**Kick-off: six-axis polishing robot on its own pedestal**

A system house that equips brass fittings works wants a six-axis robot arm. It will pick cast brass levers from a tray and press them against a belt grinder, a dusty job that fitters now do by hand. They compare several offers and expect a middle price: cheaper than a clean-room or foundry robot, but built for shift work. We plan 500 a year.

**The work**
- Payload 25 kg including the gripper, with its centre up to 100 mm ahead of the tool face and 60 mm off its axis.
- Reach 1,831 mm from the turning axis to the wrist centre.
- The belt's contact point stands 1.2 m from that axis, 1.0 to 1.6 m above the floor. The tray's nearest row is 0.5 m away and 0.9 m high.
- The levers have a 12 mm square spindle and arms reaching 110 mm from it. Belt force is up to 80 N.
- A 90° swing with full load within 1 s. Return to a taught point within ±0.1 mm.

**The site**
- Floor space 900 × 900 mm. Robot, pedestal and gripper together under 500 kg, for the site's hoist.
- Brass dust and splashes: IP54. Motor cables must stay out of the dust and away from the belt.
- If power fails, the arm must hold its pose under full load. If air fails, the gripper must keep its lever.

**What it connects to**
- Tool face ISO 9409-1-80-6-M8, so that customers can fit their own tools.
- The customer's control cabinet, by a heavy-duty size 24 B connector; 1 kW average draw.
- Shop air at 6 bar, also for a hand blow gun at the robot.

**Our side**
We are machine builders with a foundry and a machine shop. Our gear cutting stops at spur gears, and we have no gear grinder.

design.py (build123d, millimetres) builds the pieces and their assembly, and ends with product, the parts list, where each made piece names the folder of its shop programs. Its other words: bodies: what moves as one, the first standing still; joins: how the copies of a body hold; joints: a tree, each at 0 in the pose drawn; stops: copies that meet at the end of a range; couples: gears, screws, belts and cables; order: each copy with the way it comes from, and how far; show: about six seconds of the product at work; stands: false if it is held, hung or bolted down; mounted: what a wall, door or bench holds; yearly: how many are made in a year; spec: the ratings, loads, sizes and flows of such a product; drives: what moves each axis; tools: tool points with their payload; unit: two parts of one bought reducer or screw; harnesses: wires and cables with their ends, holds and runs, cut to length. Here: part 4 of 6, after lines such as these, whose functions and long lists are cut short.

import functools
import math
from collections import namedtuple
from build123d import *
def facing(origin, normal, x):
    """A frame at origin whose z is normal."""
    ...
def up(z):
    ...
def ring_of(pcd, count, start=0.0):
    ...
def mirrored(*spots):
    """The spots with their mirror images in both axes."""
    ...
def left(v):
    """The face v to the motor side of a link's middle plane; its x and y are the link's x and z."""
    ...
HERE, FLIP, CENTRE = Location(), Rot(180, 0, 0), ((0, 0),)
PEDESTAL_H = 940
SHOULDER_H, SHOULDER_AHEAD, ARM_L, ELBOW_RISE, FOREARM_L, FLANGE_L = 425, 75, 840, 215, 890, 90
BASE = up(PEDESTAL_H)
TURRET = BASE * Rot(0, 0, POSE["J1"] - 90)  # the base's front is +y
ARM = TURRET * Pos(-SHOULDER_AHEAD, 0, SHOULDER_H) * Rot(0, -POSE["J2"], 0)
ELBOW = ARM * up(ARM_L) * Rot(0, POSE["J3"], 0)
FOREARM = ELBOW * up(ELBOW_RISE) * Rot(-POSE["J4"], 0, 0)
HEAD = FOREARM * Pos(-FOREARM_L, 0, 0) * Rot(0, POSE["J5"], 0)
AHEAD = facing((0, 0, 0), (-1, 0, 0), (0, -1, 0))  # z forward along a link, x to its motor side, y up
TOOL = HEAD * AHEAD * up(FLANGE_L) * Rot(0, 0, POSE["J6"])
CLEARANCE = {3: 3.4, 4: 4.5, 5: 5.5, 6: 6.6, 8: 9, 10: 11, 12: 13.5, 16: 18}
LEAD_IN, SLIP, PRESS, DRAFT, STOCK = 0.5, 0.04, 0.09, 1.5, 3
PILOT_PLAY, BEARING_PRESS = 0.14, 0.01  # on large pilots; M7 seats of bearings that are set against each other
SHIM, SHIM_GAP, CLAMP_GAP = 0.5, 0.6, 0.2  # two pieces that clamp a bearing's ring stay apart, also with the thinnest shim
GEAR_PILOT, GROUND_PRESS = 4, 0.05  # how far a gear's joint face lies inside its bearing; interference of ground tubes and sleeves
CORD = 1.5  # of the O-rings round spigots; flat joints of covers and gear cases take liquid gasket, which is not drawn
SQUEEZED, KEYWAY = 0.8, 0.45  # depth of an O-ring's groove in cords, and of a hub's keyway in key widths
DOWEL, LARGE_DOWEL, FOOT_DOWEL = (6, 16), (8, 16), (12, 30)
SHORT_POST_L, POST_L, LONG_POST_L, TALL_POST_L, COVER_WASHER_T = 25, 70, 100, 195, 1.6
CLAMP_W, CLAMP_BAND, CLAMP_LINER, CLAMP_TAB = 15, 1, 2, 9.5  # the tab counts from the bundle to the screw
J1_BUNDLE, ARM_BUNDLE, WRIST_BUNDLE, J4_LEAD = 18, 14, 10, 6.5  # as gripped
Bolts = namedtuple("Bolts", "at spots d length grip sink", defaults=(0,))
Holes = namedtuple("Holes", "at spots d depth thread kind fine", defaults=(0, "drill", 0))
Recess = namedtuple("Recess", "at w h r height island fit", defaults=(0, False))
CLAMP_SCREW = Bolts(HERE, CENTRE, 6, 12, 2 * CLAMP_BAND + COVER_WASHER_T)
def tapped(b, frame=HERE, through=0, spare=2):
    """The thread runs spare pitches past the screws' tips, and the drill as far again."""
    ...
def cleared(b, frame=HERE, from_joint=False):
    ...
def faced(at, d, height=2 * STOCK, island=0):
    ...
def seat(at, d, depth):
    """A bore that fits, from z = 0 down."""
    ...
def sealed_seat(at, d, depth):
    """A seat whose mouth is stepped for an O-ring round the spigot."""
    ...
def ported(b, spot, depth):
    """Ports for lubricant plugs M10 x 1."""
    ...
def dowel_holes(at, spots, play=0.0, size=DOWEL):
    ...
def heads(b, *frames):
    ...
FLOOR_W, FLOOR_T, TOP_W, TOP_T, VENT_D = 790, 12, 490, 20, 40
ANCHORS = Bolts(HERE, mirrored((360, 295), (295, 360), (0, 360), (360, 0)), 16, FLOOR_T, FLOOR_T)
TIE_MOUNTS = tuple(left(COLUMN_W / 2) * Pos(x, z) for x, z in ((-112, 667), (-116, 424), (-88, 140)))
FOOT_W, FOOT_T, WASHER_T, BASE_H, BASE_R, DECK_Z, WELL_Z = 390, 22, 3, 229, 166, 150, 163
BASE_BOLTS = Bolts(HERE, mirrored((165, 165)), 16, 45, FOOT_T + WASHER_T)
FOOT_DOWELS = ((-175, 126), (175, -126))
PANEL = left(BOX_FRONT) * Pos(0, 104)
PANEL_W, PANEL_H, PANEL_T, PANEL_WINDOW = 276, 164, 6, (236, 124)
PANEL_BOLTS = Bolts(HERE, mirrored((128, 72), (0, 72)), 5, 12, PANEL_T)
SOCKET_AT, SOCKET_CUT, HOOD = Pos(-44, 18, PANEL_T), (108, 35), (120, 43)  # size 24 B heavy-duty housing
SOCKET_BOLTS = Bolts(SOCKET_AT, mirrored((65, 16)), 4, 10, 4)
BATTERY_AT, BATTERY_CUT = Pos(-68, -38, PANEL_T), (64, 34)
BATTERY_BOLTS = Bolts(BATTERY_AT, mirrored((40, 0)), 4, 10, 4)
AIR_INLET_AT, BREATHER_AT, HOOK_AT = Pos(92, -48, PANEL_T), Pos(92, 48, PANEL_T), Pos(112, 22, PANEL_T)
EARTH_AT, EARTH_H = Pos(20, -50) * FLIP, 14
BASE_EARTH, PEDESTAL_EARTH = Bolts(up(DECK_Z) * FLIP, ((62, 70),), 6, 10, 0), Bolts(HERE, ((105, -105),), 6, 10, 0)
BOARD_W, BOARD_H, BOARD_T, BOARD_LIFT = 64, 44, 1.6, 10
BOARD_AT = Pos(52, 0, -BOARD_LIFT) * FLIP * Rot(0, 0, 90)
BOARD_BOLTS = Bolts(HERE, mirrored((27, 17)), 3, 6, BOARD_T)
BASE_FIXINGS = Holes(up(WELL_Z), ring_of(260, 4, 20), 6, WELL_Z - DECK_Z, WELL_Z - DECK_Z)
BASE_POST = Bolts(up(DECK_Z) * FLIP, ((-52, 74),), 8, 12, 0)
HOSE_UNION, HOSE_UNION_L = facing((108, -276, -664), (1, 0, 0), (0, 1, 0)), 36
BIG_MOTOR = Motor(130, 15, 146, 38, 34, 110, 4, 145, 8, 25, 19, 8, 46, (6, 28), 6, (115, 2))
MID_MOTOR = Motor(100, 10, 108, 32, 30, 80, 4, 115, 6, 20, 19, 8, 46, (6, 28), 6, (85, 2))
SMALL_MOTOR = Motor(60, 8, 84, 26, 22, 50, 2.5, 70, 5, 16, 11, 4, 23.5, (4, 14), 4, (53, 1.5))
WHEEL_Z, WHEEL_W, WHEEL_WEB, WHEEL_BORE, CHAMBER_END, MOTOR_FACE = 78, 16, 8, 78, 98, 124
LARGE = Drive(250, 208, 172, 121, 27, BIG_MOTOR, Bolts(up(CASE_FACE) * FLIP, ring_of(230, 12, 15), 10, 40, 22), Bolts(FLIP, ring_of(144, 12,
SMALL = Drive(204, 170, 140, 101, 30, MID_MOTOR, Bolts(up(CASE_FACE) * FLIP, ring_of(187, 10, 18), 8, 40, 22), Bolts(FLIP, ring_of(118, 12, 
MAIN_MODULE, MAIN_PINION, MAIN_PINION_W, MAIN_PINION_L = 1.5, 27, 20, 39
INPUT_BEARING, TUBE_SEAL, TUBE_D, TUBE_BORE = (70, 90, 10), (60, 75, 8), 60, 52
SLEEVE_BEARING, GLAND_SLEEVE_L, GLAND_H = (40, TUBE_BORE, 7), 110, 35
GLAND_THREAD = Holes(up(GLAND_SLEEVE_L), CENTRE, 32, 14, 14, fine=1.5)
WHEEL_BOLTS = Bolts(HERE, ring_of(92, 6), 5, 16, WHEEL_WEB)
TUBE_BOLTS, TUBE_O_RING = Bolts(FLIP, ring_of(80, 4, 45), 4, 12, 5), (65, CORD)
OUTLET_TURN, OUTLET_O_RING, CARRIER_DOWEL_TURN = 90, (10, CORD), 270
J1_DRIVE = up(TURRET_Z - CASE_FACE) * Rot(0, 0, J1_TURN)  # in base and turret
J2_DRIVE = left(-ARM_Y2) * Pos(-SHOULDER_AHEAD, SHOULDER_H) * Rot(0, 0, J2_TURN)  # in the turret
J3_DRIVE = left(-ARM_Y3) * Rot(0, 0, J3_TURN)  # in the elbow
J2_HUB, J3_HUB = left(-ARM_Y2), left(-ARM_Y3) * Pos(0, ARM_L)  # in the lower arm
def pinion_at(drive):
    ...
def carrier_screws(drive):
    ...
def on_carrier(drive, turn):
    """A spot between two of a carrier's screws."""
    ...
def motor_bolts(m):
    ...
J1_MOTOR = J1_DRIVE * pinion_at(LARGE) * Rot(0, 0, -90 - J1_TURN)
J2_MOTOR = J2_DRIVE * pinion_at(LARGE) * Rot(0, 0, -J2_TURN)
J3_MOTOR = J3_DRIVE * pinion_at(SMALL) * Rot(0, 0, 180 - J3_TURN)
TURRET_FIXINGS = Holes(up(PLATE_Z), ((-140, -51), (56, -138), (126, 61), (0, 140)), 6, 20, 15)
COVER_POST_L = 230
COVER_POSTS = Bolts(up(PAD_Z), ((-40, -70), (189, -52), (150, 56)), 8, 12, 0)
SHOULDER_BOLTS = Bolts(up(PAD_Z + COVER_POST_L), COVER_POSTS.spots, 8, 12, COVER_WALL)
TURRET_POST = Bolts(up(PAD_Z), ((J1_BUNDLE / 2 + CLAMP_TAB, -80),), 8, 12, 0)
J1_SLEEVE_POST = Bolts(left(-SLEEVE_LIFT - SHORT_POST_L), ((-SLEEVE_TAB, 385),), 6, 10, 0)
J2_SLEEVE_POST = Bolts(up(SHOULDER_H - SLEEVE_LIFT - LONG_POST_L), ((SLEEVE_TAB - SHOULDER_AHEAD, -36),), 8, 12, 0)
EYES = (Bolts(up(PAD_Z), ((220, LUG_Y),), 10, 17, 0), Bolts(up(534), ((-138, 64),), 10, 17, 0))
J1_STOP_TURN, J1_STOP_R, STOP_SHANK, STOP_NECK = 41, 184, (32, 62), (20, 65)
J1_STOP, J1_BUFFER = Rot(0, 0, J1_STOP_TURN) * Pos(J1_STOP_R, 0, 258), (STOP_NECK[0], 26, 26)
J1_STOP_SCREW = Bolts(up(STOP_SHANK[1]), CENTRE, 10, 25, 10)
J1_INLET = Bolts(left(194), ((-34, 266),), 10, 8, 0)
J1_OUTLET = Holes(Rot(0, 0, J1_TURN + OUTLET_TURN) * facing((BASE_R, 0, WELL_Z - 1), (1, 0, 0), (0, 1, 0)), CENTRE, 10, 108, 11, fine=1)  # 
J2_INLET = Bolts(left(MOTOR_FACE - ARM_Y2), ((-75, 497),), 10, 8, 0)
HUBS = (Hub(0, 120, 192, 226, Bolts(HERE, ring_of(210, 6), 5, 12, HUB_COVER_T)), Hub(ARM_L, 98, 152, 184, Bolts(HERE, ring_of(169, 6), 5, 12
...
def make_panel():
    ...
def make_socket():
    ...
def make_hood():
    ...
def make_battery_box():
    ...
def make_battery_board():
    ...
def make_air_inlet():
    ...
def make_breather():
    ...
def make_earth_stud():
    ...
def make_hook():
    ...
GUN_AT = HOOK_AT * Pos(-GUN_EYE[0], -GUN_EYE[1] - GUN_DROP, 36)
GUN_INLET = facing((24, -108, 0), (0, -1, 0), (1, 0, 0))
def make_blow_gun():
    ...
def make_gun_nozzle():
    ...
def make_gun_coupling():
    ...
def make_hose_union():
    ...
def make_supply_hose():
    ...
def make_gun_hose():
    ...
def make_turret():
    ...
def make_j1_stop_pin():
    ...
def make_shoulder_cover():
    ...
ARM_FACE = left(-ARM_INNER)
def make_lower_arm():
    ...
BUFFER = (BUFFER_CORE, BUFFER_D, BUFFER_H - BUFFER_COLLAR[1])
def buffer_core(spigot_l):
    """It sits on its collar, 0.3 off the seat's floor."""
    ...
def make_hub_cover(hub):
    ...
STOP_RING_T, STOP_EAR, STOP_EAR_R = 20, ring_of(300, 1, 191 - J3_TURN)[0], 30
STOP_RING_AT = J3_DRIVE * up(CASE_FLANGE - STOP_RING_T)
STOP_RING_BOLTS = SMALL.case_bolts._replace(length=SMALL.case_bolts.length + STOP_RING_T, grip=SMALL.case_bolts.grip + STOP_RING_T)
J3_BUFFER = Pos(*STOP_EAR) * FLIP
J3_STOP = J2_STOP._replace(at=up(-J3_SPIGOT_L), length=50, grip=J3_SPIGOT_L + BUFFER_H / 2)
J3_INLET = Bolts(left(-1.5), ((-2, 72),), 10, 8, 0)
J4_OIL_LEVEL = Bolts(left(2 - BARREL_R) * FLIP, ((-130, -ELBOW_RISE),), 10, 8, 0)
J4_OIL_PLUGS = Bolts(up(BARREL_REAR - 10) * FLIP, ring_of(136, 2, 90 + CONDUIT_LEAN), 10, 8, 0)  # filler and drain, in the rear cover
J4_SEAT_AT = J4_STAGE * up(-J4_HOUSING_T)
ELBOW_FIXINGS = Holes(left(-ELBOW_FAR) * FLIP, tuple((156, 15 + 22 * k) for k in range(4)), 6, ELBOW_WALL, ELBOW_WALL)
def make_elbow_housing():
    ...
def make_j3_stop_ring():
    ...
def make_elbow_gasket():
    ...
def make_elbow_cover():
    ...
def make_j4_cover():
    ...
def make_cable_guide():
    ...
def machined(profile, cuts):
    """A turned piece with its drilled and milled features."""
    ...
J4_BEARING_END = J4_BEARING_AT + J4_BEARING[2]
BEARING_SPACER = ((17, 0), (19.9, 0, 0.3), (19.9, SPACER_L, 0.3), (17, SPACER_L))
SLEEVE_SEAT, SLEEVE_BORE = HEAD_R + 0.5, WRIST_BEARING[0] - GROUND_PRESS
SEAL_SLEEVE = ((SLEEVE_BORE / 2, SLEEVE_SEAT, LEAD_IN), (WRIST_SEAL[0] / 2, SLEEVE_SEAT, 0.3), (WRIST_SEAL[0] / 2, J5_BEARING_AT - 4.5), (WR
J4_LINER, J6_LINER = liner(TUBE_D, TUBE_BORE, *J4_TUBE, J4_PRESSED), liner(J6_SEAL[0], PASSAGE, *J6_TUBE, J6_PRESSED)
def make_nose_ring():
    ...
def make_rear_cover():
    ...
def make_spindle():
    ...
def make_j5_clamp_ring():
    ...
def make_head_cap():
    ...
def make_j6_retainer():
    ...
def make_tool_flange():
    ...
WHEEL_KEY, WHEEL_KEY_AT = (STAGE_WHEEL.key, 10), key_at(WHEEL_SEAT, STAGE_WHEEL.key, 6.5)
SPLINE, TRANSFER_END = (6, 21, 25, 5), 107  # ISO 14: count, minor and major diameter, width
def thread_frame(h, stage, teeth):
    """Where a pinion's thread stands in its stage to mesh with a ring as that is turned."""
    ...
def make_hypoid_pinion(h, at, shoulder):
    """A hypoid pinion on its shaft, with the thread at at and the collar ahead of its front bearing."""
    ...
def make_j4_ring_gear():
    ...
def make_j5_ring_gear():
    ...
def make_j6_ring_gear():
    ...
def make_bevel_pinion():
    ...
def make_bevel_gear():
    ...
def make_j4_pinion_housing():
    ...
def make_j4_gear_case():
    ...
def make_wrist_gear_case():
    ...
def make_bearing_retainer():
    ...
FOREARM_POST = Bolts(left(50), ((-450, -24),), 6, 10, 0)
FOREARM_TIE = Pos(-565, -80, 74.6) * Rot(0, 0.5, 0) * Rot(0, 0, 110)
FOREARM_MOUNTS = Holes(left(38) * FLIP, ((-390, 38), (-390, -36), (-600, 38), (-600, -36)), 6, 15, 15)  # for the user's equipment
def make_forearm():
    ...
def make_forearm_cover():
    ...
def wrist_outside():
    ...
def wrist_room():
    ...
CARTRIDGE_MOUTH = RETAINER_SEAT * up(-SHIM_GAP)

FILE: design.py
WRIST_CUTS = [Recess(J5_AXIS * Pos(-30, 0, WRIST_OUTER), 2 * WRIST_R + 64, 2 * WRIST_R + 8, WRIST_R, 6), *seat(J5_AXIS * up(WRIST_OUTER), WRIST_CHAMBER, WRIST_OUTER - J5_FLOOR + CLAMP_GAP),
              *seat(J5_AXIS * up(J5_FLOOR - CLAMP_GAP), WRIST_BEARING[1], WRIST_BEARING[2] - CLAMP_GAP),
              *faced(J5_AXIS * up(WRIST_INNER + 5), 88, 6), *tapped(J5_CLAMP_BOLTS, J5_AXIS), *tapped(WRIST_COVER_BOLTS, J5_AXIS),
              *faced(J5_AXIS * up(WRIST_INNER) * FLIP, 136, 7), *seat(J5_AXIS * up(WRIST_INNER) * FLIP, WRIST_SEAL[1], WRIST_SEAL[2]),
              Recess(WRIST_FACE * Pos(WRIST_MID, 0), 150, 210, 35, 6), Recess(CARTRIDGE_MOUTH * RETAINER_AT, RETAINER[0] + 1, RETAINER[1] + 1, RETAINER[2], RETAINER_T + SHIM_GAP),
              *[cut for spot in PINIONS for cut in seat(CARTRIDGE_MOUTH * Pos(*spot), PINION_BEARING.outside, 3)], Holes(CARTRIDGE_MOUTH, PINIONS, PINION_BEARING.outside, CARTRIDGE_L - RETAINER_T - SHIM_GAP, 0, "ream"),
              Holes(WRIST_FACE * up(-CARTRIDGE_L), PINIONS, CUP_SHOULDER, 24, 0, "flat"), *tapped(WRIST_BOLTS, WRIST_FACE), *tapped(RETAINER_BOLTS, RETAINER_SEAT), *dowel_holes(WRIST_FACE, WRIST_DOWELS)]


def make_wrist_housing():
    with BuildPart() as wrist:
        add(wrist_outside())
        add(wrist_room(), mode=Mode.SUBTRACT)
        add(cutters(WRIST_CUTS + CHAMBER_PORTS + INDEX_MARKS["Wrist housing"]), mode=Mode.SUBTRACT)
    return wrist.part


WRIST_OIL_PLUG = Bolts(up(WRIST_OUTER + 10), ((55, 18),), 10, 8, 0)  # the hypoid chamber's level, with the forearm level


def wrist_cover_outside():
    with BuildPart() as cover:
        extrude(up(WRIST_OUTER - 2) * arc_chain(WRIST_OUTLINE, 1), amount=26, dir=(0, 0, 1), taper=2)
        add(Pos(-12, 0) * faceted([(WRIST_OUTER - 3, ring_of(310, 6, 30)), (WRIST_OUTER + 20, ring_of(84, 6, 30))]), mode=Mode.INTERSECT)
    return cover.part


def wrist_cover_room():
    with BuildPart() as room:
        add(turned((0, WRIST_OUTER + 13), (34, WRIST_OUTER + 13), (69, WRIST_OUTER + 4), (71, WRIST_OUTER - 3), (0, WRIST_OUTER - 3)))
        add(Pos(*WRIST_OIL_PLUG.spots[0]) * boss(26, WRIST_OUTER + 14, WRIST_OUTER + 1, 15), mode=Mode.SUBTRACT)
    return room.part


WRIST_COVER_CUTS = [*faced(up(WRIST_OUTER) * FLIP, 2 * WRIST_R + 70, 2), *cleared(WRIST_COVER_BOLTS), *ported(WRIST_OIL_PLUG, 7, 10)]


def make_wrist_cover():
    with BuildPart() as cover:
        add(wrist_cover_outside())
        add(wrist_cover_room(), mode=Mode.SUBTRACT)
        add(cutters(WRIST_COVER_CUTS), mode=Mode.SUBTRACT)
    return cover.part


def head_outside():
    with BuildPart() as head:
        add(AHEAD * turned((0, HEAD_REAR - 6), (44, HEAD_REAR - 2), (55, HEAD_REAR + 10), (HEAD_R, HEAD_REAR + 28), (HEAD_R, HEAD_FRONT + 2), (0, HEAD_FRONT + 7)))
        add(left(0) * turned((0, -HEAD_R - 6), (47, -HEAD_R - 2), (48, -10), (43, 10), (43, SLEEVE_SEAT + 2), (38, SLEEVE_SEAT + 3), (38, J5_FLOOR - 2), (0, J5_FLOOR + 1)))
    return head.part


def head_room():
    with BuildPart() as room:
        add(AHEAD * turned((0, -75), (26, -75), (26, -37), (HEAD_BORE / 2 - 2.5, -37, 8), (HEAD_BORE / 2 - 2.5, 90), (0, 90)))
        add(left(0) * rod(HEAD_WINDOW - 6, -85, TRANSFER_AT[0] - STOCK))
    return room.part


HUB_END = left(J5_FLOOR - GEAR_PILOT)
HEAD_CUTS = [*faced(AHEAD * up(HEAD_FRONT), 140), *seat(AHEAD * up(HEAD_FRONT), WRIST_BEARING[1], HEAD_FRONT - J6_BEARING_AT), *faced(AHEAD * up(18), HEAD_BORE, J6_BEARING_AT - 18), *tapped(J6_RETAINER_BOLTS, AHEAD),
             *faced(AHEAD * up(HEAD_REAR) * FLIP, 110), *seat(AHEAD * up(HEAD_REAR) * FLIP, J6_SEAL[1], J6_SEAL[2]), *faced(AHEAD * up(HEAD_REAR + 14) * FLIP, J6_SEAL[0] + 3, 6),
             *tapped(UNION_BOLTS, AHEAD), *faced(HEAD_CAP, 110), *sealed_seat(HEAD_CAP, HEAD_WINDOW, 36), *faced(left(TRANSFER_AT[0]) * FLIP, HEAD_WINDOW - 1, HEAD_R + TRANSFER_AT[0] - 36), *tapped(HEAD_CAP_BOLTS, HEAD_CAP),
             Holes(left(TRANSFER_AT[0]) * FLIP, CENTRE, TRANSFER_BEARING.outside - BEARING_PRESS, TRANSFER_BEARING.width, 0, "ream"),
             *faced(HUB_END, 100), Recess(left(SLEEVE_SEAT), 124, 124, 62, J5_FLOOR - GEAR_PILOT - SLEEVE_SEAT, WRIST_BEARING[0], True),
             *seat(HUB_END, TRANSFER_BEARING.outside - BEARING_PRESS, TRANSFER_BEARING.width), Holes(HUB_END * up(-TRANSFER_BEARING.width), CENTRE, 36, 9, 0, "flat"), *tapped(J5_RING_BOLTS, left(0))]


def make_wrist_head():
    with BuildPart() as head:
        add(head_outside())
        add(head_room(), mode=Mode.SUBTRACT)
        add(cutters(HEAD_CUTS + INDEX_MARKS["Wrist head"]), mode=Mode.SUBTRACT)
    return head.part


# ================================================================ tool
AIR_INLETS = tuple(Rot(0, 0, turn) * Pos(10, 0, -4) * FLIP for turn in AIR_PORT_TURNS)
AIR_OUTLETS = tuple(Rot(0, 0, turn) * facing((ADAPTER_D / 2 - 1, 0, AIR_PORT_Z), (1, 0, 0), (0, 1, 0)) for turn in AIR_PORT_TURNS)
FLOW_VALVES, GRIPPER_PORTS = ([Rot(0, 0, turn) * facing((GRIPPER_W / 2, 0, z), (1, 0, 0), (0, 1, 0)) for turn in AIR_PORT_TURNS] for z in (FLOW_VALVE_Z, GRIPPER_PORT_Z))
ADAPTER = ((0, -4), ((PASSAGE - SLIP) / 2, -4, LEAD_IN), ((PASSAGE - SLIP) / 2, 0), (FLANGE_D / 2, 0, LEAD_IN), (FLANGE_D / 2, TOOL_BOLTS.grip, LEAD_IN), (ADAPTER_D / 2, TOOL_BOLTS.grip), (ADAPTER_D / 2, ADAPTER_L, 1),
           ((GRIPPER_PILOT[0] - SLIP) / 2, ADAPTER_L), ((GRIPPER_PILOT[0] - SLIP) / 2, GRIPPER_Z + GRIPPER_PILOT[1], LEAD_IN), (0, GRIPPER_Z + GRIPPER_PILOT[1]))
ADAPTER_CUTS = [Holes(FLIP, TOOL_BOLTS.spots, CLEARANCE[8], TOOL_BOLTS.grip), Holes(FLIP, TOOL_PIN, LARGE_DOWEL[0] + SLIP, TOOL_BOLTS.grip, 0, "ream"),
                *[cut for at in AIR_INLETS for cut in (Holes(at, CENTRE, NIPPLE_D + 2 * SQUEEZED * CORD, 1.8, 0, "flat"), Holes(at, CENTRE, 5.4, AIR_PORT_Z + 7))],
                *tapped(GRIPPER_PLATE_BOLTS), *dowel_holes(up(ADAPTER_L), GRIPPER_PIN), *[cut for at in AIR_OUTLETS for cut in (Holes(at * up(1), CENTRE, 12, 1, 0, "flat"), Holes(at, CENTRE, 5, 20, 6))]]


def make_tool_adapter():
    return machined(ADAPTER, ADAPTER_CUTS)


GRIPPER_PLATE = ((GRIPPER_PILOT[0] / 2, ADAPTER_L, LEAD_IN), (GRIPPER_PLATE_D / 2, ADAPTER_L, 1), (GRIPPER_PLATE_D / 2, GRIPPER_Z, 1), (GRIPPER_PILOT[0] / 2, GRIPPER_Z))
GRIPPER_PLATE_CUTS = [*cleared(GRIPPER_PLATE_BOLTS), *tapped(GRIPPER_BOLTS, through=GRIPPER_PLATE_T), Holes(GRIPPER, GRIPPER_PIN, GRIPPER_DOWEL[0] + SLIP, GRIPPER_PLATE_T, 0, "ream")]


def make_gripper_plate():
    return machined(GRIPPER_PLATE, GRIPPER_PLATE_CUTS)


def jaw_guide(x0, x1, play=0.0):
    """The T section that a jaw slides in."""
    a, b, z = 8 + play, 12 + play, GRIPPER_L
    return facing((0, 0, 0), (1, 0, 0), (0, 1, 0)) * prism(((-a, z + 1), (-a, z - 8 + play), (-b, z - 8 + play), (-b, z - 18 - play), (b, z - 18 - play), (b, z - 8 + play), (a, z - 8 + play), (a, z + 1)), x0, x1)


GRIPPER_CUTS = [Holes(at, CENTRE, 5, 8, 6) for at in FLOW_VALVES + GRIPPER_PORTS]
JAW_SLIDE, SLEEVE_DEPTH = (10, 42), CENTRING_SLEEVE[2] / 2
JAW_CUTS = [*tapped(FINGER_BOLTS), Holes(HERE, FINGER_BOLTS.spots, CENTRING_SLEEVE[1], SLEEVE_DEPTH, 0, "flat")]


def make_gripper_body():
    with BuildPart() as body:
        with BuildSketch() as section:
            Rectangle(GRIPPER_W, GRIPPER_W)
            chamfer(section.vertices(), 18)
            with PolarLocations(GRIPPER_W / 2, 4):  # sensor grooves
                with Locations((0, -24), (0, 24)):
                    Rectangle(8, 5, mode=Mode.SUBTRACT)
        extrude(amount=GRIPPER_L)
        add(turned((0, 0), (50, 0), (68, 14), (68, GRIPPER_L - 8), (58, GRIPPER_L), (0, GRIPPER_L)), mode=Mode.INTERSECT)
        for turn in (0, 180):
            add(Rot(0, 0, turn - 45) * facing((56, 0, GRIPPER_PORT_Z - 4), (1, 0, 0), (0, 1, 0)) * make_cap_screw(12, 4))  # pivot screws of the rack set
            add(Rot(0, 0, turn) * jaw_guide(JAW_SLIDE[0] - JAW_RESERVE, JAW_SLIDE[1] + JAW_STROKE, SLIP), mode=Mode.SUBTRACT)
        add(prism(oblong(-6, 6, -7.5, 7.5), GRIPPER_L - 17.5, GRIPPER_L - 8.5), mode=Mode.SUBTRACT)
        add(cutters(GRIPPER_CUTS + cleared(GRIPPER_BOLTS._replace(at=HERE)) + seat(FLIP, GRIPPER_PILOT[0], GRIPPER_PILOT[1] + 1) + dowel_holes(FLIP, GRIPPER_PIN, SLIP)), mode=Mode.SUBTRACT)
    return body.part


@functools.cache
def make_gripper_jaw():
    with BuildPart() as jaw:
        add(prism(oblong(6, JAW_END, -FINGER_W / 2, FINGER_W / 2), 0.5 - JAW_H, 0, 2))
        add([up(-GRIPPER_L - JAW_H) * jaw_guide(*JAW_SLIDE), prism(oblong(-JAW_SLIDE[0], JAW_SLIDE[0], 0.8, 7), -JAW_H - 17, -JAW_H - 9)])  # slide and rack
        add(prism(oblong(0, JAW_SLIDE[0] + 2 * JAW_RESERVE + 1, -7.5, -0.3), -JAW_H - 19, -JAW_H - 8.5), mode=Mode.SUBTRACT)  # room for the other jaw's rack
        add(cutters(JAW_CUTS), mode=Mode.SUBTRACT)
    return jaw.part


FINGER_OUTLINE = ((9, 0), (JAW_END, 0), (JAW_END, FINGER_FOOT), (21, FINGER_FOOT), (21, 48), (14, FINGER_L), (STEM_W / 2 - CHEEK_H, FINGER_L), (STEM_W / 2 - CHEEK_H, FINGER_L - FINGER_PAD), (9, FINGER_L - 40))
# The channel encloses the lever's square spindle, so that the belt cannot turn it
FINGER_CHANNEL = Recess(facing((STEM_W / 2, 0, FINGER_L - 17), (-1, 0, 0), (0, 0, 1)), 50, STEM_W + 0.3, 5.5, CHEEK_H)
FINGER_CUTS = [Holes(FLIP, FINGER_BOLTS.spots, CLEARANCE[FINGER_BOLTS.d], FINGER_FOOT)]
FINGER_SEATS = Holes(FLIP, FINGER_BOLTS.spots, CENTRING_SLEEVE[1] + SLIP / 2, SLEEVE_DEPTH + 0.5, 0, "flat")


def finger_outline():
    with BuildSketch(Plane.XZ) as outline:
        Polygon(*FINGER_OUTLINE, align=None)
        fillet(outline.vertices().sort_by_distance(FINGER_OUTLINE[3])[0], 4.5)
    return outline.sketch


@functools.cache
def make_finger():
    with BuildPart() as finger:
        extrude(finger_outline(), FINGER_W / 2, both=True)
        add(cutters([*FINGER_CUTS, FINGER_SEATS, FINGER_CHANNEL]), mode=Mode.SUBTRACT)
    return finger.part


@functools.cache
def make_gripper_hose():
    first, last = ([(at * up(z)).position for z in ends] for at, ends in ((AIR_OUTLETS[0], (5, FITTING_L + 4)), (GRIPPER * FLOW_VALVES[0] * BANJO_MOUTHS[0], (-7, 3))))
    return coil(((72, 22, AIR_PORT_Z), (83, -6, GRIPPER_Z + 2)), 22, 4.5, first, last, 6, 270)


def make_workpiece():
    with BuildPart() as lever:  # a brass lever, held by its square spindle
        add([pad(STEM_W, STEM_W, 1, -24, 4), turned((0, 2), (17, 2, 2), (22, 20), (18, 38, 4), (0, 38))])
        for way, length in (((0, -1, 0), 102), ((0, 1, 0.02), 88), ((0.5, 1, 0.52), 112)):
            add(Location(Plane((0, 0, 23), z_dir=way)) * turned((0, 5), (10, 5), (11, 40), (13, length, 4), (0, length)))
    return lever.part


# The rotary union in the wrist's passage takes the gripper's air across J6
UNION_SIDE = facing((-22, 0, HEAD_REAR - 12), (-1, 0, 0), (0, 1, 0))
UNION_CUTS = [Holes(UNION_SIDE, mirrored((HOSE_PITCH / 2, 0)), 5, 8, 6)]


def union_shaft(play=0.0):
    r = 15 + play
    return turned((0, -40 - play), (r, -40 - play), (r, 4 - play), (r + 3, 4 - play), (r + 3, 12 + play), (r, 12 + play), (r, FLANGE_L - 4.5, 1), (0, FLANGE_L - 4.5))


def make_union_housing():
    with BuildPart() as housing:
        rear = HEAD_REAR - UNION_BOLTS.grip
        add([turned((0, rear), (45, rear, 1), (45, HEAD_REAR), (29, HEAD_REAR), (29, rear + 1.5), (22, rear + 1.5), (22, 20, 1), (0, 20)), pad(44, 28, 3, rear, rear - 15)])
        add([union_shaft(SLIP), *cutters(UNION_CUTS + cleared(UNION_BOLTS))], mode=Mode.SUBTRACT)
    return housing.part


def make_union_shaft():
    with BuildPart() as shaft:  # its two nipples seal in the adapter's passages and drive it
        add([union_shaft(), *[up(FLANGE_L) * at * turned((1.5, 2), (NIPPLE_D / 2, 2), (NIPPLE_D / 2, -7, 0.4), (1.5, -7)) for at in AIR_INLETS]])
    return shaft.part


VALVE_PLATE_CUTS = tapped(VALVE_BOLTS, through=VALVE_PLATE_T)


def make_valve_plate():
    with BuildPart() as plate:
        add(prism(((-26, -124), (-12, -138), (12, -138), (12, -58), (-12, -58), (-26, -92)), 0, VALVE_PLATE_T, 4))
        add(cutters(VALVE_PLATE_CUTS + cleared(VALVE_PLATE_BOLTS)), mode=Mode.SUBTRACT)
    return plate.part


VALVE_OUTLETS = facing((-34, 26, 9), (-1, 0, 0), (0, 1, 0))
VALVE_INLET, VALVE_PLUG = facing((44, 22, 8.5), (1, 0, 0), (0, 1, 0)), facing((68, 0, 8.5), (1, 0, 0), (0, 1, 0))


def make_valve():
    with BuildPart() as valve:
        add([pad(66, 27, 2, 0, 17), Pos(50, 0) * pad(36, 22, 3, 0.5, 16.5)])
        add([Pos(-14, 24) * pad(12, 28, 2, 4, 14), Pos(26, 17) * pad(10, 14, 2, 3.5, 13.5)])  # elbow fittings
        add([at * rod(11, -24, 0) for at in (VALVE_INLET, *[VALVE_OUTLETS * Pos(side * HOSE_PITCH / 2, 0) for side in (1, -1)])])
        add(cutters(cleared(VALVE_BOLTS._replace(at=HERE))), mode=Mode.SUBTRACT)
    return valve.part


# ================================================================ where the drives stand
CASES = (TURRET * J1_DRIVE, TURRET * J2_DRIVE, ELBOW * J3_DRIVE)
CARRIERS = (BASE * J1_DRIVE, ARM * J2_HUB, ARM * J3_HUB)
MAIN_DRIVES = (LARGE, LARGE, SMALL)
STAGES = (ELBOW * J4_STAGE, FOREARM * J5_STAGE, FOREARM * J6_STAGE)
MOTORS = (TURRET * J1_MOTOR, TURRET * J2_MOTOR, ELBOW * J3_MOTOR, ELBOW * J4_MOTOR, FOREARM * J5_MOTOR, FOREARM * J6_MOTOR)
ROTORS = (*[at * pinion_at(drive) for at, drive in zip(CASES, MAIN_DRIVES)], *[at * Pos(STAGE_CENTRES, 0, CASE_T) * Rot(0, 0, 180 / WRIST_PINION) for at in STAGES])
POWER_PLUGS, ENCODER_PLUGS = ([at * socket(SMALL_MOTOR) * Rot(0, 0, turn) for at, turn in zip(MOTORS[3:], (180, 0, 0))] for socket in (power_socket, encoder_socket))
J4, J5, J6, TRANSFER = ELBOW * J4_AXIS, FOREARM * J5_AXIS, HEAD * AHEAD, HEAD * left(0)
ROLL, FLANGE, FRONT, FACE, BRACKET = FOREARM * AHEAD, TOOL * up(-FLANGE_L), BASE * PANEL, FOREARM * WRIST_FACE, FOREARM * VALVE_PLATE
FITTINGS = [*[J6 * UNION_SIDE * Pos(*spot) for spot in UNION_CUTS[0].spots], *[TOOL * at for at in AIR_OUTLETS]]
BUFFERS = (ARM * J2_BUFFER, ELBOW * STOP_RING_AT * J3_BUFFER)
LUBRICANT_PORTS = ((TURRET, (J1_INLET, J2_INLET)), (ELBOW, (J3_INLET, J4_OIL_LEVEL)), (J4, (J4_OIL_PLUGS,)), (J5, (WRIST_OIL_PLUG,)))
OIL_PORTS = [frame * holes.at * Pos(x, y, -sunk) for frame, rows, sunk in ((FOREARM, CHAMBER_PORTS, 1), (FACE, [CASE_PORTS], 0), (HEAD * HEAD_CAP, [HEAD_PORTS], 0)) for holes in rows for x, y in holes.spots]
GREASE_OUTLETS = [frame * holes.at * Pos(*holes.spots[0]) for frame, holes in zip((BASE, ARM, ARM), (J1_OUTLET, *ARM_OUTLETS))]
BLANKED = {"base": (BASE, BASE_FIXINGS), "turret": (TURRET, TURRET_FIXINGS), "arm": (ARM, PAD_HOLES), "elbow": (ELBOW, ELBOW_FIXINGS), "forearm": (FOREARM * Pos(0, -3), FOREARM_MOUNTS)}
TUBE_MOUTHS = [*[at * end for at in CARRIERS for end in (up(-TUBE_BOLTS.grip) * FLIP, up(MOTOR_FACE + 2))], ROLL * up(J4_TUBE[0]) * FLIP]
GLAND_SLEEVES = (CASES[0] * up(MOTOR_FACE + 2), CASES[1] * up(MOTOR_FACE + 2))
EDGE_BUSHES = [TUBE_MOUTHS[k] for k in (0, 2, 4, 5, 6)]
GLANDS, LEAD_GROMMETS = [at * GLAND_THREAD.at for at in GLAND_SLEEVES], [ELBOW * left(0) * at for at in LEAD_NOTCHES]
Clamp = namedtuple("Clamp", "body post length at d")  # at is its screw's place on the post's end


def clamp(body, frame, b, length, turn, d):
    post = heads(b, frame)[0]
    return Clamp(body, post, length, post * up(length) * Rot(0, 0, turn), d)

CLAMPS = {
    "J1 sleeve": clamp("turret", TURRET, J1_SLEEVE_POST, SHORT_POST_L, 180, SLEEVE_BEARING[0]), "J2 sleeve": clamp("turret", TURRET, J2_SLEEVE_POST, LONG_POST_L, 0, SLEEVE_BEARING[0]),
    "base": clamp("base", BASE, BASE_POST, LONG_POST_L, -35, J1_BUNDLE), "turret": clamp("turret", TURRET, TURRET_POST, TALL_POST_L, 0, J1_BUNDLE),
    "arm": clamp("arm", ARM, ARM_POST, SHORT_POST_L, 0, ARM_BUNDLE), "elbow": clamp("elbow", ELBOW, ELBOW_POST, POST_L, 180, ARM_BUNDLE),
    "neck": clamp("elbow", ELBOW, NECK_POST, SHORT_POST_L, 180, WRIST_BUNDLE), "forearm": clamp("forearm", FOREARM, FOREARM_POST, SHORT_POST_L, 15, WRIST_BUNDLE),
}


def posts(length, *size):
    return [c.post * make_post(length, *size) for c in CLAMPS.values() if c.length == length]


def clamps(make, d):
    return [c.at * make(d) for c in CLAMPS.values() if c.d == d]


EARTHS = [FRONT * EARTH_AT, *heads(ARM_EARTH, ARM), *heads(BASE_EARTH, BASE), *heads(PEDESTAL_EARTH, BASE)]
J4_CUPS, WRIST_CUPS = (J4_HOUSING_T + J4_SPIGOT_L - PINION_BEARING.width, PINION_BEARING.width), (CARTRIDGE_L - PINION_BEARING.cup, RETAINER_T + PINION_BEARING.cup)  # depths of the cups' backs
PINION_BEARINGS = [at * back for at, (front, rear) in zip(STAGES, (J4_CUPS, WRIST_CUPS, WRIST_CUPS)) for back in (up(-front) * FLIP, up(-rear))]
TRANSFER_BEARINGS = (TRANSFER * up(TRANSFER_AT[0] + TRANSFER_BEARING.width) * FLIP, TRANSFER * up(TRANSFER_AT[1]))
THREADS = [thread_frame(*mesh) for mesh in zip(HYPOIDS, STAGES, (ROLL * J4_TEETH, TRANSFER * J5_TEETH, TRANSFER * J6_TEETH))]

if __name__ == "__main__":
    assembly = Compound(children=[
        Location() * make_floor_plate(),  # Floor plate-1
        up(FLOOR_T) * make_column(),  # Column-1
        up(PEDESTAL_H - TOP_T) * make_top_plate(),  # Top plate-1
        *[at * make_anchor() for at in heads(ANCHORS, HERE)],  # Floor anchor
        *[at * make_tie_mount() for at in (*TIE_MOUNTS, FOREARM * FOREARM_TIE)],  # Tie mount
        BASE * make_base(),  # Base-1
        *dowels(BASE, FOOT_DOWELS, FOOT_DOWEL),  # Foot dowel
        *[at * up(-WASHER_T) * rod(30, 0, WASHER_T, 17) for at in heads(BASE_BOLTS, BASE)],  # Base washer
        *screws(BASE_BOLTS, BASE),  # Base bolt
        FRONT * make_panel(),  # Connector panel-1
        *screws(PANEL_BOLTS, FRONT),  # Panel screw
        FRONT * SOCKET_AT * make_socket(),  # Base socket-1
        *screws(SOCKET_BOLTS, FRONT),  # Socket screw
        FRONT * SOCKET_AT * make_hood(),  # Connection plug-1
        FRONT * BATTERY_AT * make_battery_box(),  # Battery box-1
        *screws(BATTERY_BOLTS, FRONT),  # Battery box screw
        *[at * up(-BOARD_T - BOARD_LIFT) * make_post(BOARD_LIFT, 3, 5.5, PANEL_T) for at in heads(BOARD_BOLTS, FRONT * BOARD_AT)],  # Board standoff
        FRONT * BOARD_AT * make_battery_board(),  # Battery board-1
        *screws(BOARD_BOLTS, FRONT * BOARD_AT),  # Board screw
        FRONT * AIR_INLET_AT * make_air_inlet(),  # Air inlet-1
        FRONT * BREATHER_AT * make_breather(),  # Breather-1
        *[at * make_earth_stud() for at in EARTHS],  # Earth stud
        FRONT * HOOK_AT * make_hook(),  # Gun peg-1
        FRONT * GUN_AT * make_blow_gun(),  # Blow gun-1
        FRONT * GUN_AT * make_gun_nozzle(),  # Blow gun nozzle-1
        FRONT * GUN_AT * GUN_INLET * make_gun_coupling(),  # Blow gun coupling-1
        BASE * make_supply_hose(),  # Supply hose-1
        BASE * HOSE_UNION * make_hose_union(),  # Hose union-1
        BASE * make_gun_hose(),  # Blow gun hose-1
        *[at * make_reducer_case(LARGE) for at in CASES[:2]],  # Large reducer case
        *[at * make_reducer_carrier(LARGE) for at in CARRIERS[:2]],  # Large reducer carrier
        *[at * make_reducer_input() for at in CASES[:2]],  # Large reducer input
        *[at * up(z) * make_ring(main_bearing(LARGE), True) for at in CASES[:2] for z in MAIN_BEARINGS_AT],  # Large main bearing outer ring
        *[at * up(z) * make_ring(main_bearing(LARGE), False) for at in CARRIERS[:2] for z in MAIN_BEARINGS_AT],  # Large main bearing inner ring
        *[at * up(6) * make_seal(main_seal(LARGE)) for at in CASES[:2]],  # Large reducer seal
        *[at * LARGE.case_bolts.at * make_o_ring(*case_o_ring(LARGE)) for at in CASES[:2]],  # Large case O-ring
        *[at * make_o_ring(*carrier_o_ring(LARGE)) for at in CARRIERS[:2]],  # Large carrier O-ring
        *screws(LARGE.case_bolts, *CASES[:2]),  # Large case screw
        *[at * make_sleeve(*LARGE.washer) for at in heads(LARGE.carrier_bolts, *CARRIERS[:2])],  # Large carrier washer
        *screws(carrier_screws(LARGE), *CARRIERS[:2]),  # Large carrier screw
        *[at * up(WHEEL_Z) * make_centre_wheel(LARGE) for at in CASES[:2]],  # Large centre gear
        CASES[2] * make_reducer_case(SMALL),  # Elbow reducer case-1
        CARRIERS[2] * make_reducer_carrier(SMALL),  # Elbow reducer carrier-1
        CASES[2] * make_reducer_input(),  # Elbow reducer input-1
        *[CASES[2] * up(z) * make_ring(main_bearing(SMALL), True) for z in MAIN_BEARINGS_AT],  # Elbow main bearing outer ring
        *[CARRIERS[2] * up(z) * make_ring(main_bearing(SMALL), False) for z in MAIN_BEARINGS_AT],  # Elbow main bearing inner ring
        CASES[2] * up(6) * make_seal(main_seal(SMALL)),  # Elbow reducer seal-1
        CASES[2] * SMALL.case_bolts.at * make_o_ring(*case_o_ring(SMALL)),  # Elbow case O-ring-1
        CARRIERS[2] * make_o_ring(*carrier_o_ring(SMALL)),  # Elbow carrier O-ring-1
        *screws(STOP_RING_BOLTS, CASES[2]),  # Elbow case screw
        *[at * make_sleeve(*SMALL.washer) for at in heads(SMALL.carrier_bolts, CARRIERS[2])],  # Elbow carrier washer
        *screws(carrier_screws(SMALL), CARRIERS[2]),  # Elbow carrier screw
        *[pin for at, drive in zip(CARRIERS, MAIN_DRIVES) for pin in dowels(at, on_carrier(drive, CARRIER_DOWEL_TURN), LARGE_DOWEL)],  # Carrier dowel
        *[at * Pos(*on_carrier(drive, OUTLET_TURN)[0]) * make_o_ring(*OUTLET_O_RING) for at, drive in zip(CARRIERS, MAIN_DRIVES)],  # Grease outlet O-ring
        *[at * make_flush_plug(10, 8, 5) for at in GREASE_OUTLETS],  # Grease outlet plug
        *[at * make_flush_plug(10, 8, 5) for at in OIL_PORTS],  # Wrist oil plug
        *[frame * holes.at * Pos(x, y) * make_flush_plug(6, 6, 3) for frame, holes in BLANKED.values() for x, y in holes.spots],  # Blanking screw
        CASES[2] * up(WHEEL_Z) * make_centre_wheel(SMALL),  # Elbow centre gear-1
        *screws(WHEEL_BOLTS, *[at * up(WHEEL_Z) for at in CASES]),  # Centre gear screw
        *[at * up(CHAMBER_END) * make_ring(INPUT_BEARING, True) for at in CASES],  # Input bearing outer ring
        *[at * up(CHAMBER_END) * make_ring(INPUT_BEARING, False) for at in CASES],  # Input bearing inner ring
        *[at * make_cable_tube() for at in CARRIERS],  # Cable tube
        *[at * make_o_ring(*TUBE_O_RING) for at in CARRIERS],  # Cable tube O-ring
        *[at * make_edge_bush() for at in EDGE_BUSHES],  # Edge bush
        *[at * FLIP * make_ring(SLEEVE_BEARING, True) for at in TUBE_MOUTHS[1:4:2]],  # Sleeve bearing outer ring
        *[at * FLIP * make_ring(SLEEVE_BEARING, False) for at in GLAND_SLEEVES],  # Sleeve bearing inner ring
        *[at * make_gland_sleeve() for at in GLAND_SLEEVES],  # Gland sleeve
        GLANDS[0] * make_gland(J1_BUNDLE),  # J1 gland-1
        GLANDS[1] * make_gland(ARM_BUNDLE),  # J2 gland-1
        *screws(TUBE_BOLTS, *CARRIERS),  # Cable tube screw
        *[at * up(CHAMBER_END + INPUT_BEARING[2] + 1 + TUBE_SEAL[2]) * FLIP * make_seal(TUBE_SEAL) for at in CASES],  # Tube seal
        J4 * up(BARREL_REAR - 4) * make_seal(TUBE_SEAL),  # Tube seal-4
        *[at * make_stator(BIG_MOTOR) for at in MOTORS[:2]],  # Large motor stator
        *[at * make_rotor(BIG_MOTOR) for at in ROTORS[:2]],  # Large motor rotor
        *[at * make_brake(BIG_MOTOR) for at in MOTORS[:2]],  # Large motor brake
        *[at * make_encoder(BIG_MOTOR) for at in MOTORS[:2]],  # Large motor encoder
        *[at * make_o_ring(*BIG_MOTOR.o_ring) for at in MOTORS[:2]],  # Large motor O-ring
        *screws(motor_bolts(BIG_MOTOR), *MOTORS[:2]),  # Large motor screw
        MOTORS[2] * make_stator(MID_MOTOR),  # Elbow motor stator-1
        ROTORS[2] * make_rotor(MID_MOTOR),  # Elbow motor rotor-1
        MOTORS[2] * make_brake(MID_MOTOR),  # Elbow motor brake-1
        MOTORS[2] * make_encoder(MID_MOTOR),  # Elbow motor encoder-1
        MOTORS[2] * make_o_ring(*MID_MOTOR.o_ring),  # Elbow motor O-ring-1
        *screws(motor_bolts(MID_MOTOR), MOTORS[2]),  # Elbow motor screw
        *[at * make_stator(SMALL_MOTOR) for at in MOTORS[3:]],  # Wrist motor stator
        *[at * make_rotor(SMALL_MOTOR) for at in ROTORS[3:]],  # Wrist motor rotor
        *[at * make_brake(SMALL_MOTOR) for at in MOTORS[3:]],  # Wrist motor brake
        *[at * make_encoder(SMALL_MOTOR) for at in MOTORS[3:]],  # Wrist motor encoder
        *[at * make_o_ring(*SMALL_MOTOR.o_ring) for at in MOTORS[3:]],  # Wrist motor O-ring
        *screws(motor_bolts(SMALL_MOTOR), *MOTORS[3:]),  # Wrist motor screw
        *[at * make_angled_plug(*POWER_PLUG) for at in POWER_PLUGS],  # Wrist power plug
        *[at * make_angled_plug(*ENCODER_PLUG) for at in ENCODER_PLUGS],  # Wrist encoder plug
        *[at * motor_key(BIG_MOTOR) * make_key(*BIG_MOTOR.key) for at in ROTORS[:3]],  # Main pinion key
        *[at * up(-BIG_MOTOR.collar - MAIN_PINION_L) * make_gear(MOTOR_PINION) for at in ROTORS[:3]],  # Main pinion
        *[at * up(-BIG_MOTOR.collar - MAIN_PINION_L) * FLIP * make_end_screw(BIG_MOTOR.end) for at in ROTORS[:3]],  # Main pinion screw
        *[at * motor_key(SMALL_MOTOR) * make_key(*SMALL_MOTOR.key) for at in ROTORS[3:]],  # Wrist pinion key
        *[at * up(-SMALL_MOTOR.collar - WRIST_PINION_L) * make_gear(STAGE_PINION) for at in ROTORS[3:]],  # Wrist pinion
        *[at * up(-SMALL_MOTOR.collar - WRIST_PINION_L) * FLIP * make_end_screw(SMALL_MOTOR.end) for at in ROTORS[3:]],  # Wrist pinion screw
        TURRET * make_turret(),  # Turret-1
        TURRET * J1_STOP * make_j1_stop_pin(),  # J1 stop pin-1
        TURRET * J1_STOP * up(2 - STOP_NECK[1]) * make_sleeve(*J1_BUFFER),  # J1 buffer-1
        *screws(J1_STOP_SCREW, TURRET * J1_STOP),  # J1 stop screw
        *[at * make_eye_bolt() for b in EYES for at in heads(b, TURRET)],  # Eye bolt
        *[at * make_plug() for frame, rows in LUBRICANT_PORTS for b in rows for at in heads(b, frame)],  # Lubricant plug
        *[at * make_post(COVER_POST_L, 8, 13, 12) for at in heads(COVER_POSTS, TURRET)],  # Cover post
        *posts(SHORT_POST_L),  # Short cable post
        *posts(POST_L),  # Elbow cable post
        *posts(LONG_POST_L, 8, 13, 12, CLAMP_SCREW.d),  # Long cable post
        *posts(TALL_POST_L, 8, 13, 12, CLAMP_SCREW.d),  # Turret cable post
        *clamps(make_clamp_band, SLEEVE_BEARING[0]),  # Sleeve clamp band
        *clamps(make_clamp_liner, SLEEVE_BEARING[0]),  # Sleeve clamp liner
        *clamps(make_clamp_band, J1_BUNDLE),  # Large cable clamp band
        *clamps(make_clamp_liner, J1_BUNDLE),  # Large cable clamp liner
        *clamps(make_clamp_band, ARM_BUNDLE),  # Cable clamp band
        *clamps(make_clamp_liner, ARM_BUNDLE),  # Cable clamp liner
        *clamps(make_clamp_band, WRIST_BUNDLE),  # Small cable clamp band
        *clamps(make_clamp_liner, WRIST_BUNDLE),  # Small cable clamp liner
        *[c.at * up(2 * CLAMP_BAND) * make_sleeve(6.4, 12, COVER_WASHER_T) for c in CLAMPS.values()],  # Clamp washer
        *screws(CLAMP_SCREW, *[c.at for c in CLAMPS.values()]),  # Clamp screw
        ELBOW * CONDUIT_FOOT.at * make_conduit_fitting(False),  # Conduit fitting-1
        J4 * CONDUIT_HEAD.at * make_conduit_fitting(True),  # Swept conduit fitting-1
        ELBOW * make_conduit(),  # Wrist conduit-1
        *[at * make_lead_grommet() for at in LEAD_GROMMETS],  # Lead grommet
        *[at * make_post(POST_L) for at in heads(J4_COVER_POST, ELBOW)],  # J4 cover post
        ELBOW * TOOL_SOCKET * make_tool_socket(),  # Tool signal socket-1
        FOREARM * FOREARM_GROMMET * make_grommet(),  # Grommet-1
        TURRET * make_shoulder_cover(),  # Shoulder cover-1
        *[at * make_sleeve(8.4, 16, COVER_WASHER_T) for at in heads(SHOULDER_BOLTS, TURRET)],  # Shoulder cover washer
        *[at * make_sleeve(6.4, 12, COVER_WASHER_T) for at in heads(J4_COVER_SCREW, ELBOW)],  # J4 cover washer
        *screws(SHOULDER_SCREWS, TURRET),  # Shoulder cover screw
        ARM * make_lower_arm(),  # Lower arm-1
        *[ARM * ARM_FACE * Pos(x, z) * make_port_cap() for x, z in PORTS],  # Port cap
        BUFFERS[0] * turned(*buffer_core(J2_SPIGOT_L)),  # J2 buffer core-1
        *[at * up(BUFFER_COLLAR[1]) * make_sleeve(*BUFFER, 1) for at in BUFFERS],  # Buffer
        *screws(J2_STOP, BUFFERS[0]),  # J2 buffer screw
        ARM * HUB_COVERS[0] * make_hub_cover(HUBS[0]),  # Lower hub cover-1
        ARM * HUB_COVERS[1] * make_hub_cover(HUBS[1]),  # Upper hub cover-1
        *[screw for at, hub in zip(HUB_COVERS, HUBS) for screw in screws(hub.bolts, ARM * at)],  # Hub cover screw
        ELBOW * make_elbow_housing(),  # Elbow housing-1
        ELBOW * STOP_RING_AT * make_j3_stop_ring(),  # J3 stop ring-1
        BUFFERS[1] * turned(*buffer_core(J3_SPIGOT_L)),  # J3 buffer core-1
        *screws(J3_STOP, BUFFERS[1]),  # J3 buffer screw
        BUFFERS[1] * up(-STOP_RING_T) * FLIP * make_nut(),  # J3 buffer nut-1
        ELBOW * left(0) * make_elbow_gasket(),  # Elbow cover gasket-1
        ELBOW * left(0) * make_elbow_cover(),  # Elbow cover-1
        *screws(DOME_BOLTS, ELBOW),  # Elbow cover screw
        ELBOW * left(0) * make_j4_cover(),  # J4 motor cover-1
        *screws(J4_COVER_BOLTS, ELBOW),  # J4 cover screw
        *screws(WELL_SCREW, ELBOW),  # J4 cover well screw
        ELBOW * left(0) * make_cable_guide(),  # Cable guide-1
        *screws(GUIDE_BOLTS, ELBOW),  # Cable guide screw
        J4 * up(J4_BEARING_AT) * make_ring(J4_BEARING, True),  # J4 bearing outer ring-1
        ROLL * up(J4_BEARING_AT) * make_ring(J4_BEARING, False),  # J4 bearing inner ring-1
        J4 * up(J4_BEARING_END) * make_sleeve(*J4_COVER_SHIM),  # Nose ring shim-1
        J4 * up(BARREL_FRONT) * FLIP * make_o_ring(J4_BEARING[1], CORD),  # Nose ring O-ring-1
        J4 * make_nose_ring(),  # J4 nose ring-1
        *screws(NOSE_BOLTS, J4),  # Nose ring screw
        J4 * up(NOSE_END) * FLIP * make_seal(J4_SEAL),  # J4 seal-1
        J4 * up(BARREL_REAR) * make_o_ring(BARREL_BORE, CORD),  # Rear cover O-ring-1
        J4 * make_rear_cover(),  # J4 rear cover-1
        *screws(REAR_BOLTS, J4),  # Rear cover screw
        ROLL * make_spindle(),  # J4 spindle-1
        *screws(SPINDLE_BOLTS, ROLL),  # Spindle screw
        ROLL * turned(*J4_LINER),  # J4 cable tube-1
        ROLL * up(J4_BEARING_AT - SHIM) * make_sleeve(*J4_GEAR_SHIM),  # J4 shim-1
        ROLL * make_j4_ring_gear(),  # J4 ring gear-1
        *screws(J4_RING_BOLTS, ROLL),  # J4 ring gear screw
        ELBOW * J4_SEAT_AT * FLIP * make_o_ring(J4_SPIGOT, CORD),  # Pinion housing O-ring-1
        STAGES[0] * make_j4_pinion_housing(),  # J4 pinion housing-1
        *screws(J4_HOUSING_BOLTS, STAGES[0]),  # Pinion housing screw
        STAGES[0] * make_j4_gear_case(),  # J4 gear case-1
        *screws(J4_CASE_BOLTS, STAGES[0]),  # J4 gear case screw
        *[*dowels(STAGES[0], J4_DOWELS), *dowels(FACE, WRIST_DOWELS), *dowels(FACE * up(CASE_T), FOREARM_DOWELS)],  # Dowel
        STAGES[0] * make_hypoid_pinion(J4_HYPOID, THREADS[0], J4_CUPS[0] + PINION_BEARING.width),  # J4 hypoid pinion-1
        STAGES[1] * make_hypoid_pinion(J5_HYPOID, THREADS[1], WRIST_CUPS[0] + PINION_BEARING.width),  # J5 hypoid pinion-1
        STAGES[2] * make_hypoid_pinion(J6_HYPOID, THREADS[2], WRIST_CUPS[0] + PINION_BEARING.width),  # J6 hypoid pinion-1
        *[at * up(PINION_BEARING.width) * make_sleeve(*PINION_SHIM) for at in PINION_BEARINGS[::2]],  # Pinion shim
        *[at * make_taper_ring(PINION_BEARING, True) for at in PINION_BEARINGS],  # Pinion bearing outer ring
        *[at * make_taper_ring(PINION_BEARING, False) for at in PINION_BEARINGS],  # Pinion bearing inner ring
        *[at * up(-WRIST_CUPS[0]) * turned(*BEARING_SPACER) for at in STAGES[1:]],  # Bearing spacer
        *[at * up(-GEAR_SPACER[2] - PINION_BEARING.cone) * FLIP * make_sleeve(*PRELOAD_SPACER) for at in STAGES[1:]],  # Preload spacer
        *[at * FLIP * make_sleeve(*GEAR_SPACER) for at in STAGES[1:]],  # Wrist gear spacer
        *[at * WHEEL_KEY_AT * make_key(*WHEEL_KEY) for at in STAGES],  # Wrist gear key
        *[at * up(STAGE_WHEEL.length) * FLIP * make_gear(STAGE_WHEEL) for at in STAGES],  # Wrist gear
        *[at * up(STAGE_WHEEL.length) * make_lock_nut() for at in STAGES],  # Lock nut
        FOREARM * make_forearm(),  # Forearm-1
        FOREARM * left(0) * make_forearm_cover(),  # Forearm cover-1
        *screws(FOREARM_BOLTS, FOREARM),  # Forearm cover screw
        FACE * make_wrist_gear_case(),  # Wrist gear case-1
        *screws(WRIST_CASE_BOLTS, FACE),  # Wrist unit screw
        *screws(WRIST_FLANGE_BOLTS, FACE),  # Forearm flange screw
        *screws(WRIST_BOLTS, FACE),  # Wrist housing screw

        FOREARM * RETAINER_SEAT * make_bearing_retainer(),  # Bearing retainer-1
        *screws(RETAINER_BOLTS, FOREARM * RETAINER_SEAT),  # Bearing retainer screw
        FOREARM * make_wrist_housing(),  # Wrist housing-1
        J5 * make_wrist_cover(),  # Wrist cover-1
        *screws(WRIST_COVER_BOLTS, J5),  # Wrist cover screw
        *[at * make_ring(WRIST_BEARING, True) for at in (J5 * up(J5_BEARING_AT), J6 * up(J6_BEARING_AT))],  # Wrist bearing outer ring
        *[at * make_ring(WRIST_BEARING, False) for at in (TRANSFER * up(J5_BEARING_AT), FLANGE * up(J6_BEARING_AT))],  # Wrist bearing inner ring
        *[at * make_seal(WRIST_SEAL) for at in (J5 * up(WRIST_INNER), J6 * up(HEAD_FRONT + 10) * FLIP)],  # Wrist seal
        J5 * make_j5_clamp_ring(),  # J5 clamp ring-1
        *screws(J5_CLAMP_BOLTS, J5),  # J5 clamp ring screw
        *[at * make_sleeve(*WRIST_GEAR_SHIM) for at in (TRANSFER * up(J5_FLOOR), FLANGE * up(J6_BEARING_AT - SHIM))],  # Wrist shim
        TRANSFER * make_j5_ring_gear(),  # J5 ring gear-1
        *screws(J5_RING_BOLTS, TRANSFER),  # J5 ring gear screw
        HEAD * make_wrist_head(),  # Wrist head-1
        TRANSFER * turned(*SEAL_SLEEVE),  # J5 seal sleeve-1
        HEAD * HEAD_CAP * FLIP * make_o_ring(HEAD_WINDOW, CORD),  # Head cap O-ring-1
        HEAD * HEAD_CAP * make_head_cap(),  # Head cap-1
        *screws(HEAD_CAP_BOLTS, HEAD * HEAD_CAP),  # Head cap screw
        *[at * make_taper_ring(TRANSFER_BEARING, True) for at in TRANSFER_BEARINGS],  # Transfer bearing outer ring
        *[at * make_taper_ring(TRANSFER_BEARING, False) for at in TRANSFER_BEARINGS],  # Transfer bearing inner ring
        TRANSFER * up(TRANSFER_AT[0] + TRANSFER_BEARING.width) * make_sleeve(*TRANSFER_SPACER),  # Transfer spacer-1
        *[TRANSFER * up(z) * make_sleeve(*TRANSFER_SHIM) for z in (TRANSFER_AT[0] - SHIM, TRANSFER_AT[1] + TRANSFER_BEARING.width)],  # Transfer shim
        TRANSFER * make_bevel_pinion(),  # J6 bevel pinion-1
        TRANSFER * make_j6_ring_gear(),  # J6 ring gear-1
        TRANSFER * up(TRANSFER_END + SHIM_GAP) * make_end_screw(8),  # J6 ring gear screw-1
        FLANGE * make_bevel_gear(),  # J6 bevel gear-1
        FLANGE * turned(*J6_LINER),  # J6 cable tube-1
        J6 * up(HEAD_REAR) * make_seal(J6_SEAL),  # J6 rear seal-1
        J6 * up(HEAD_FRONT - 2) * make_sleeve(*J6_COVER_SHIM),  # J6 retainer shim-1
        J6 * make_j6_retainer(),  # J6 retainer-1
        *screws(J6_RETAINER_BOLTS, J6),  # J6 retainer screw
        FLANGE * FLANGE_O_RING_AT * make_o_ring(FLANGE_O_RING_STRETCHED, CORD),  # Tool flange O-ring-1
        FLANGE * make_tool_flange(),  # Tool flange-1
        *screws(FLANGE_BOLTS, FLANGE),  # Flange screw
        BRACKET * make_valve_plate(),  # Valve plate-1
        *screws(VALVE_PLATE_BOLTS, BRACKET),  # Valve plate screw
        BRACKET * VALVE_AT * make_valve(),  # Gripper valve-1
        *screws(VALVE_BOLTS, BRACKET),  # Valve screw
        *dowels(TOOL, TOOL_PIN, LARGE_DOWEL),  # Tool dowel
        TOOL * make_tool_adapter(),  # Tool adapter-1
        *screws(TOOL_BOLTS, TOOL),  # Adapter screw
        J6 * make_union_housing(),  # Rotary union housing-1
        FLANGE * make_union_shaft(),  # Rotary union shaft-1
        *[TOOL * at * up(-1.6) * make_o_ring(NIPPLE_D, CORD) for at in AIR_INLETS],  # Air O-ring
        *screws(UNION_BOLTS, J6),  # Rotary union screw
        *[at * make_fitting() for at in FITTINGS],  # Push-in fitting
        *dowels(TOOL * up(ADAPTER_L + GRIPPER_PLATE_T / 2), GRIPPER_PIN, GRIPPER_DOWEL),  # Gripper dowel
        TOOL * make_gripper_plate(),  # Gripper plate-1
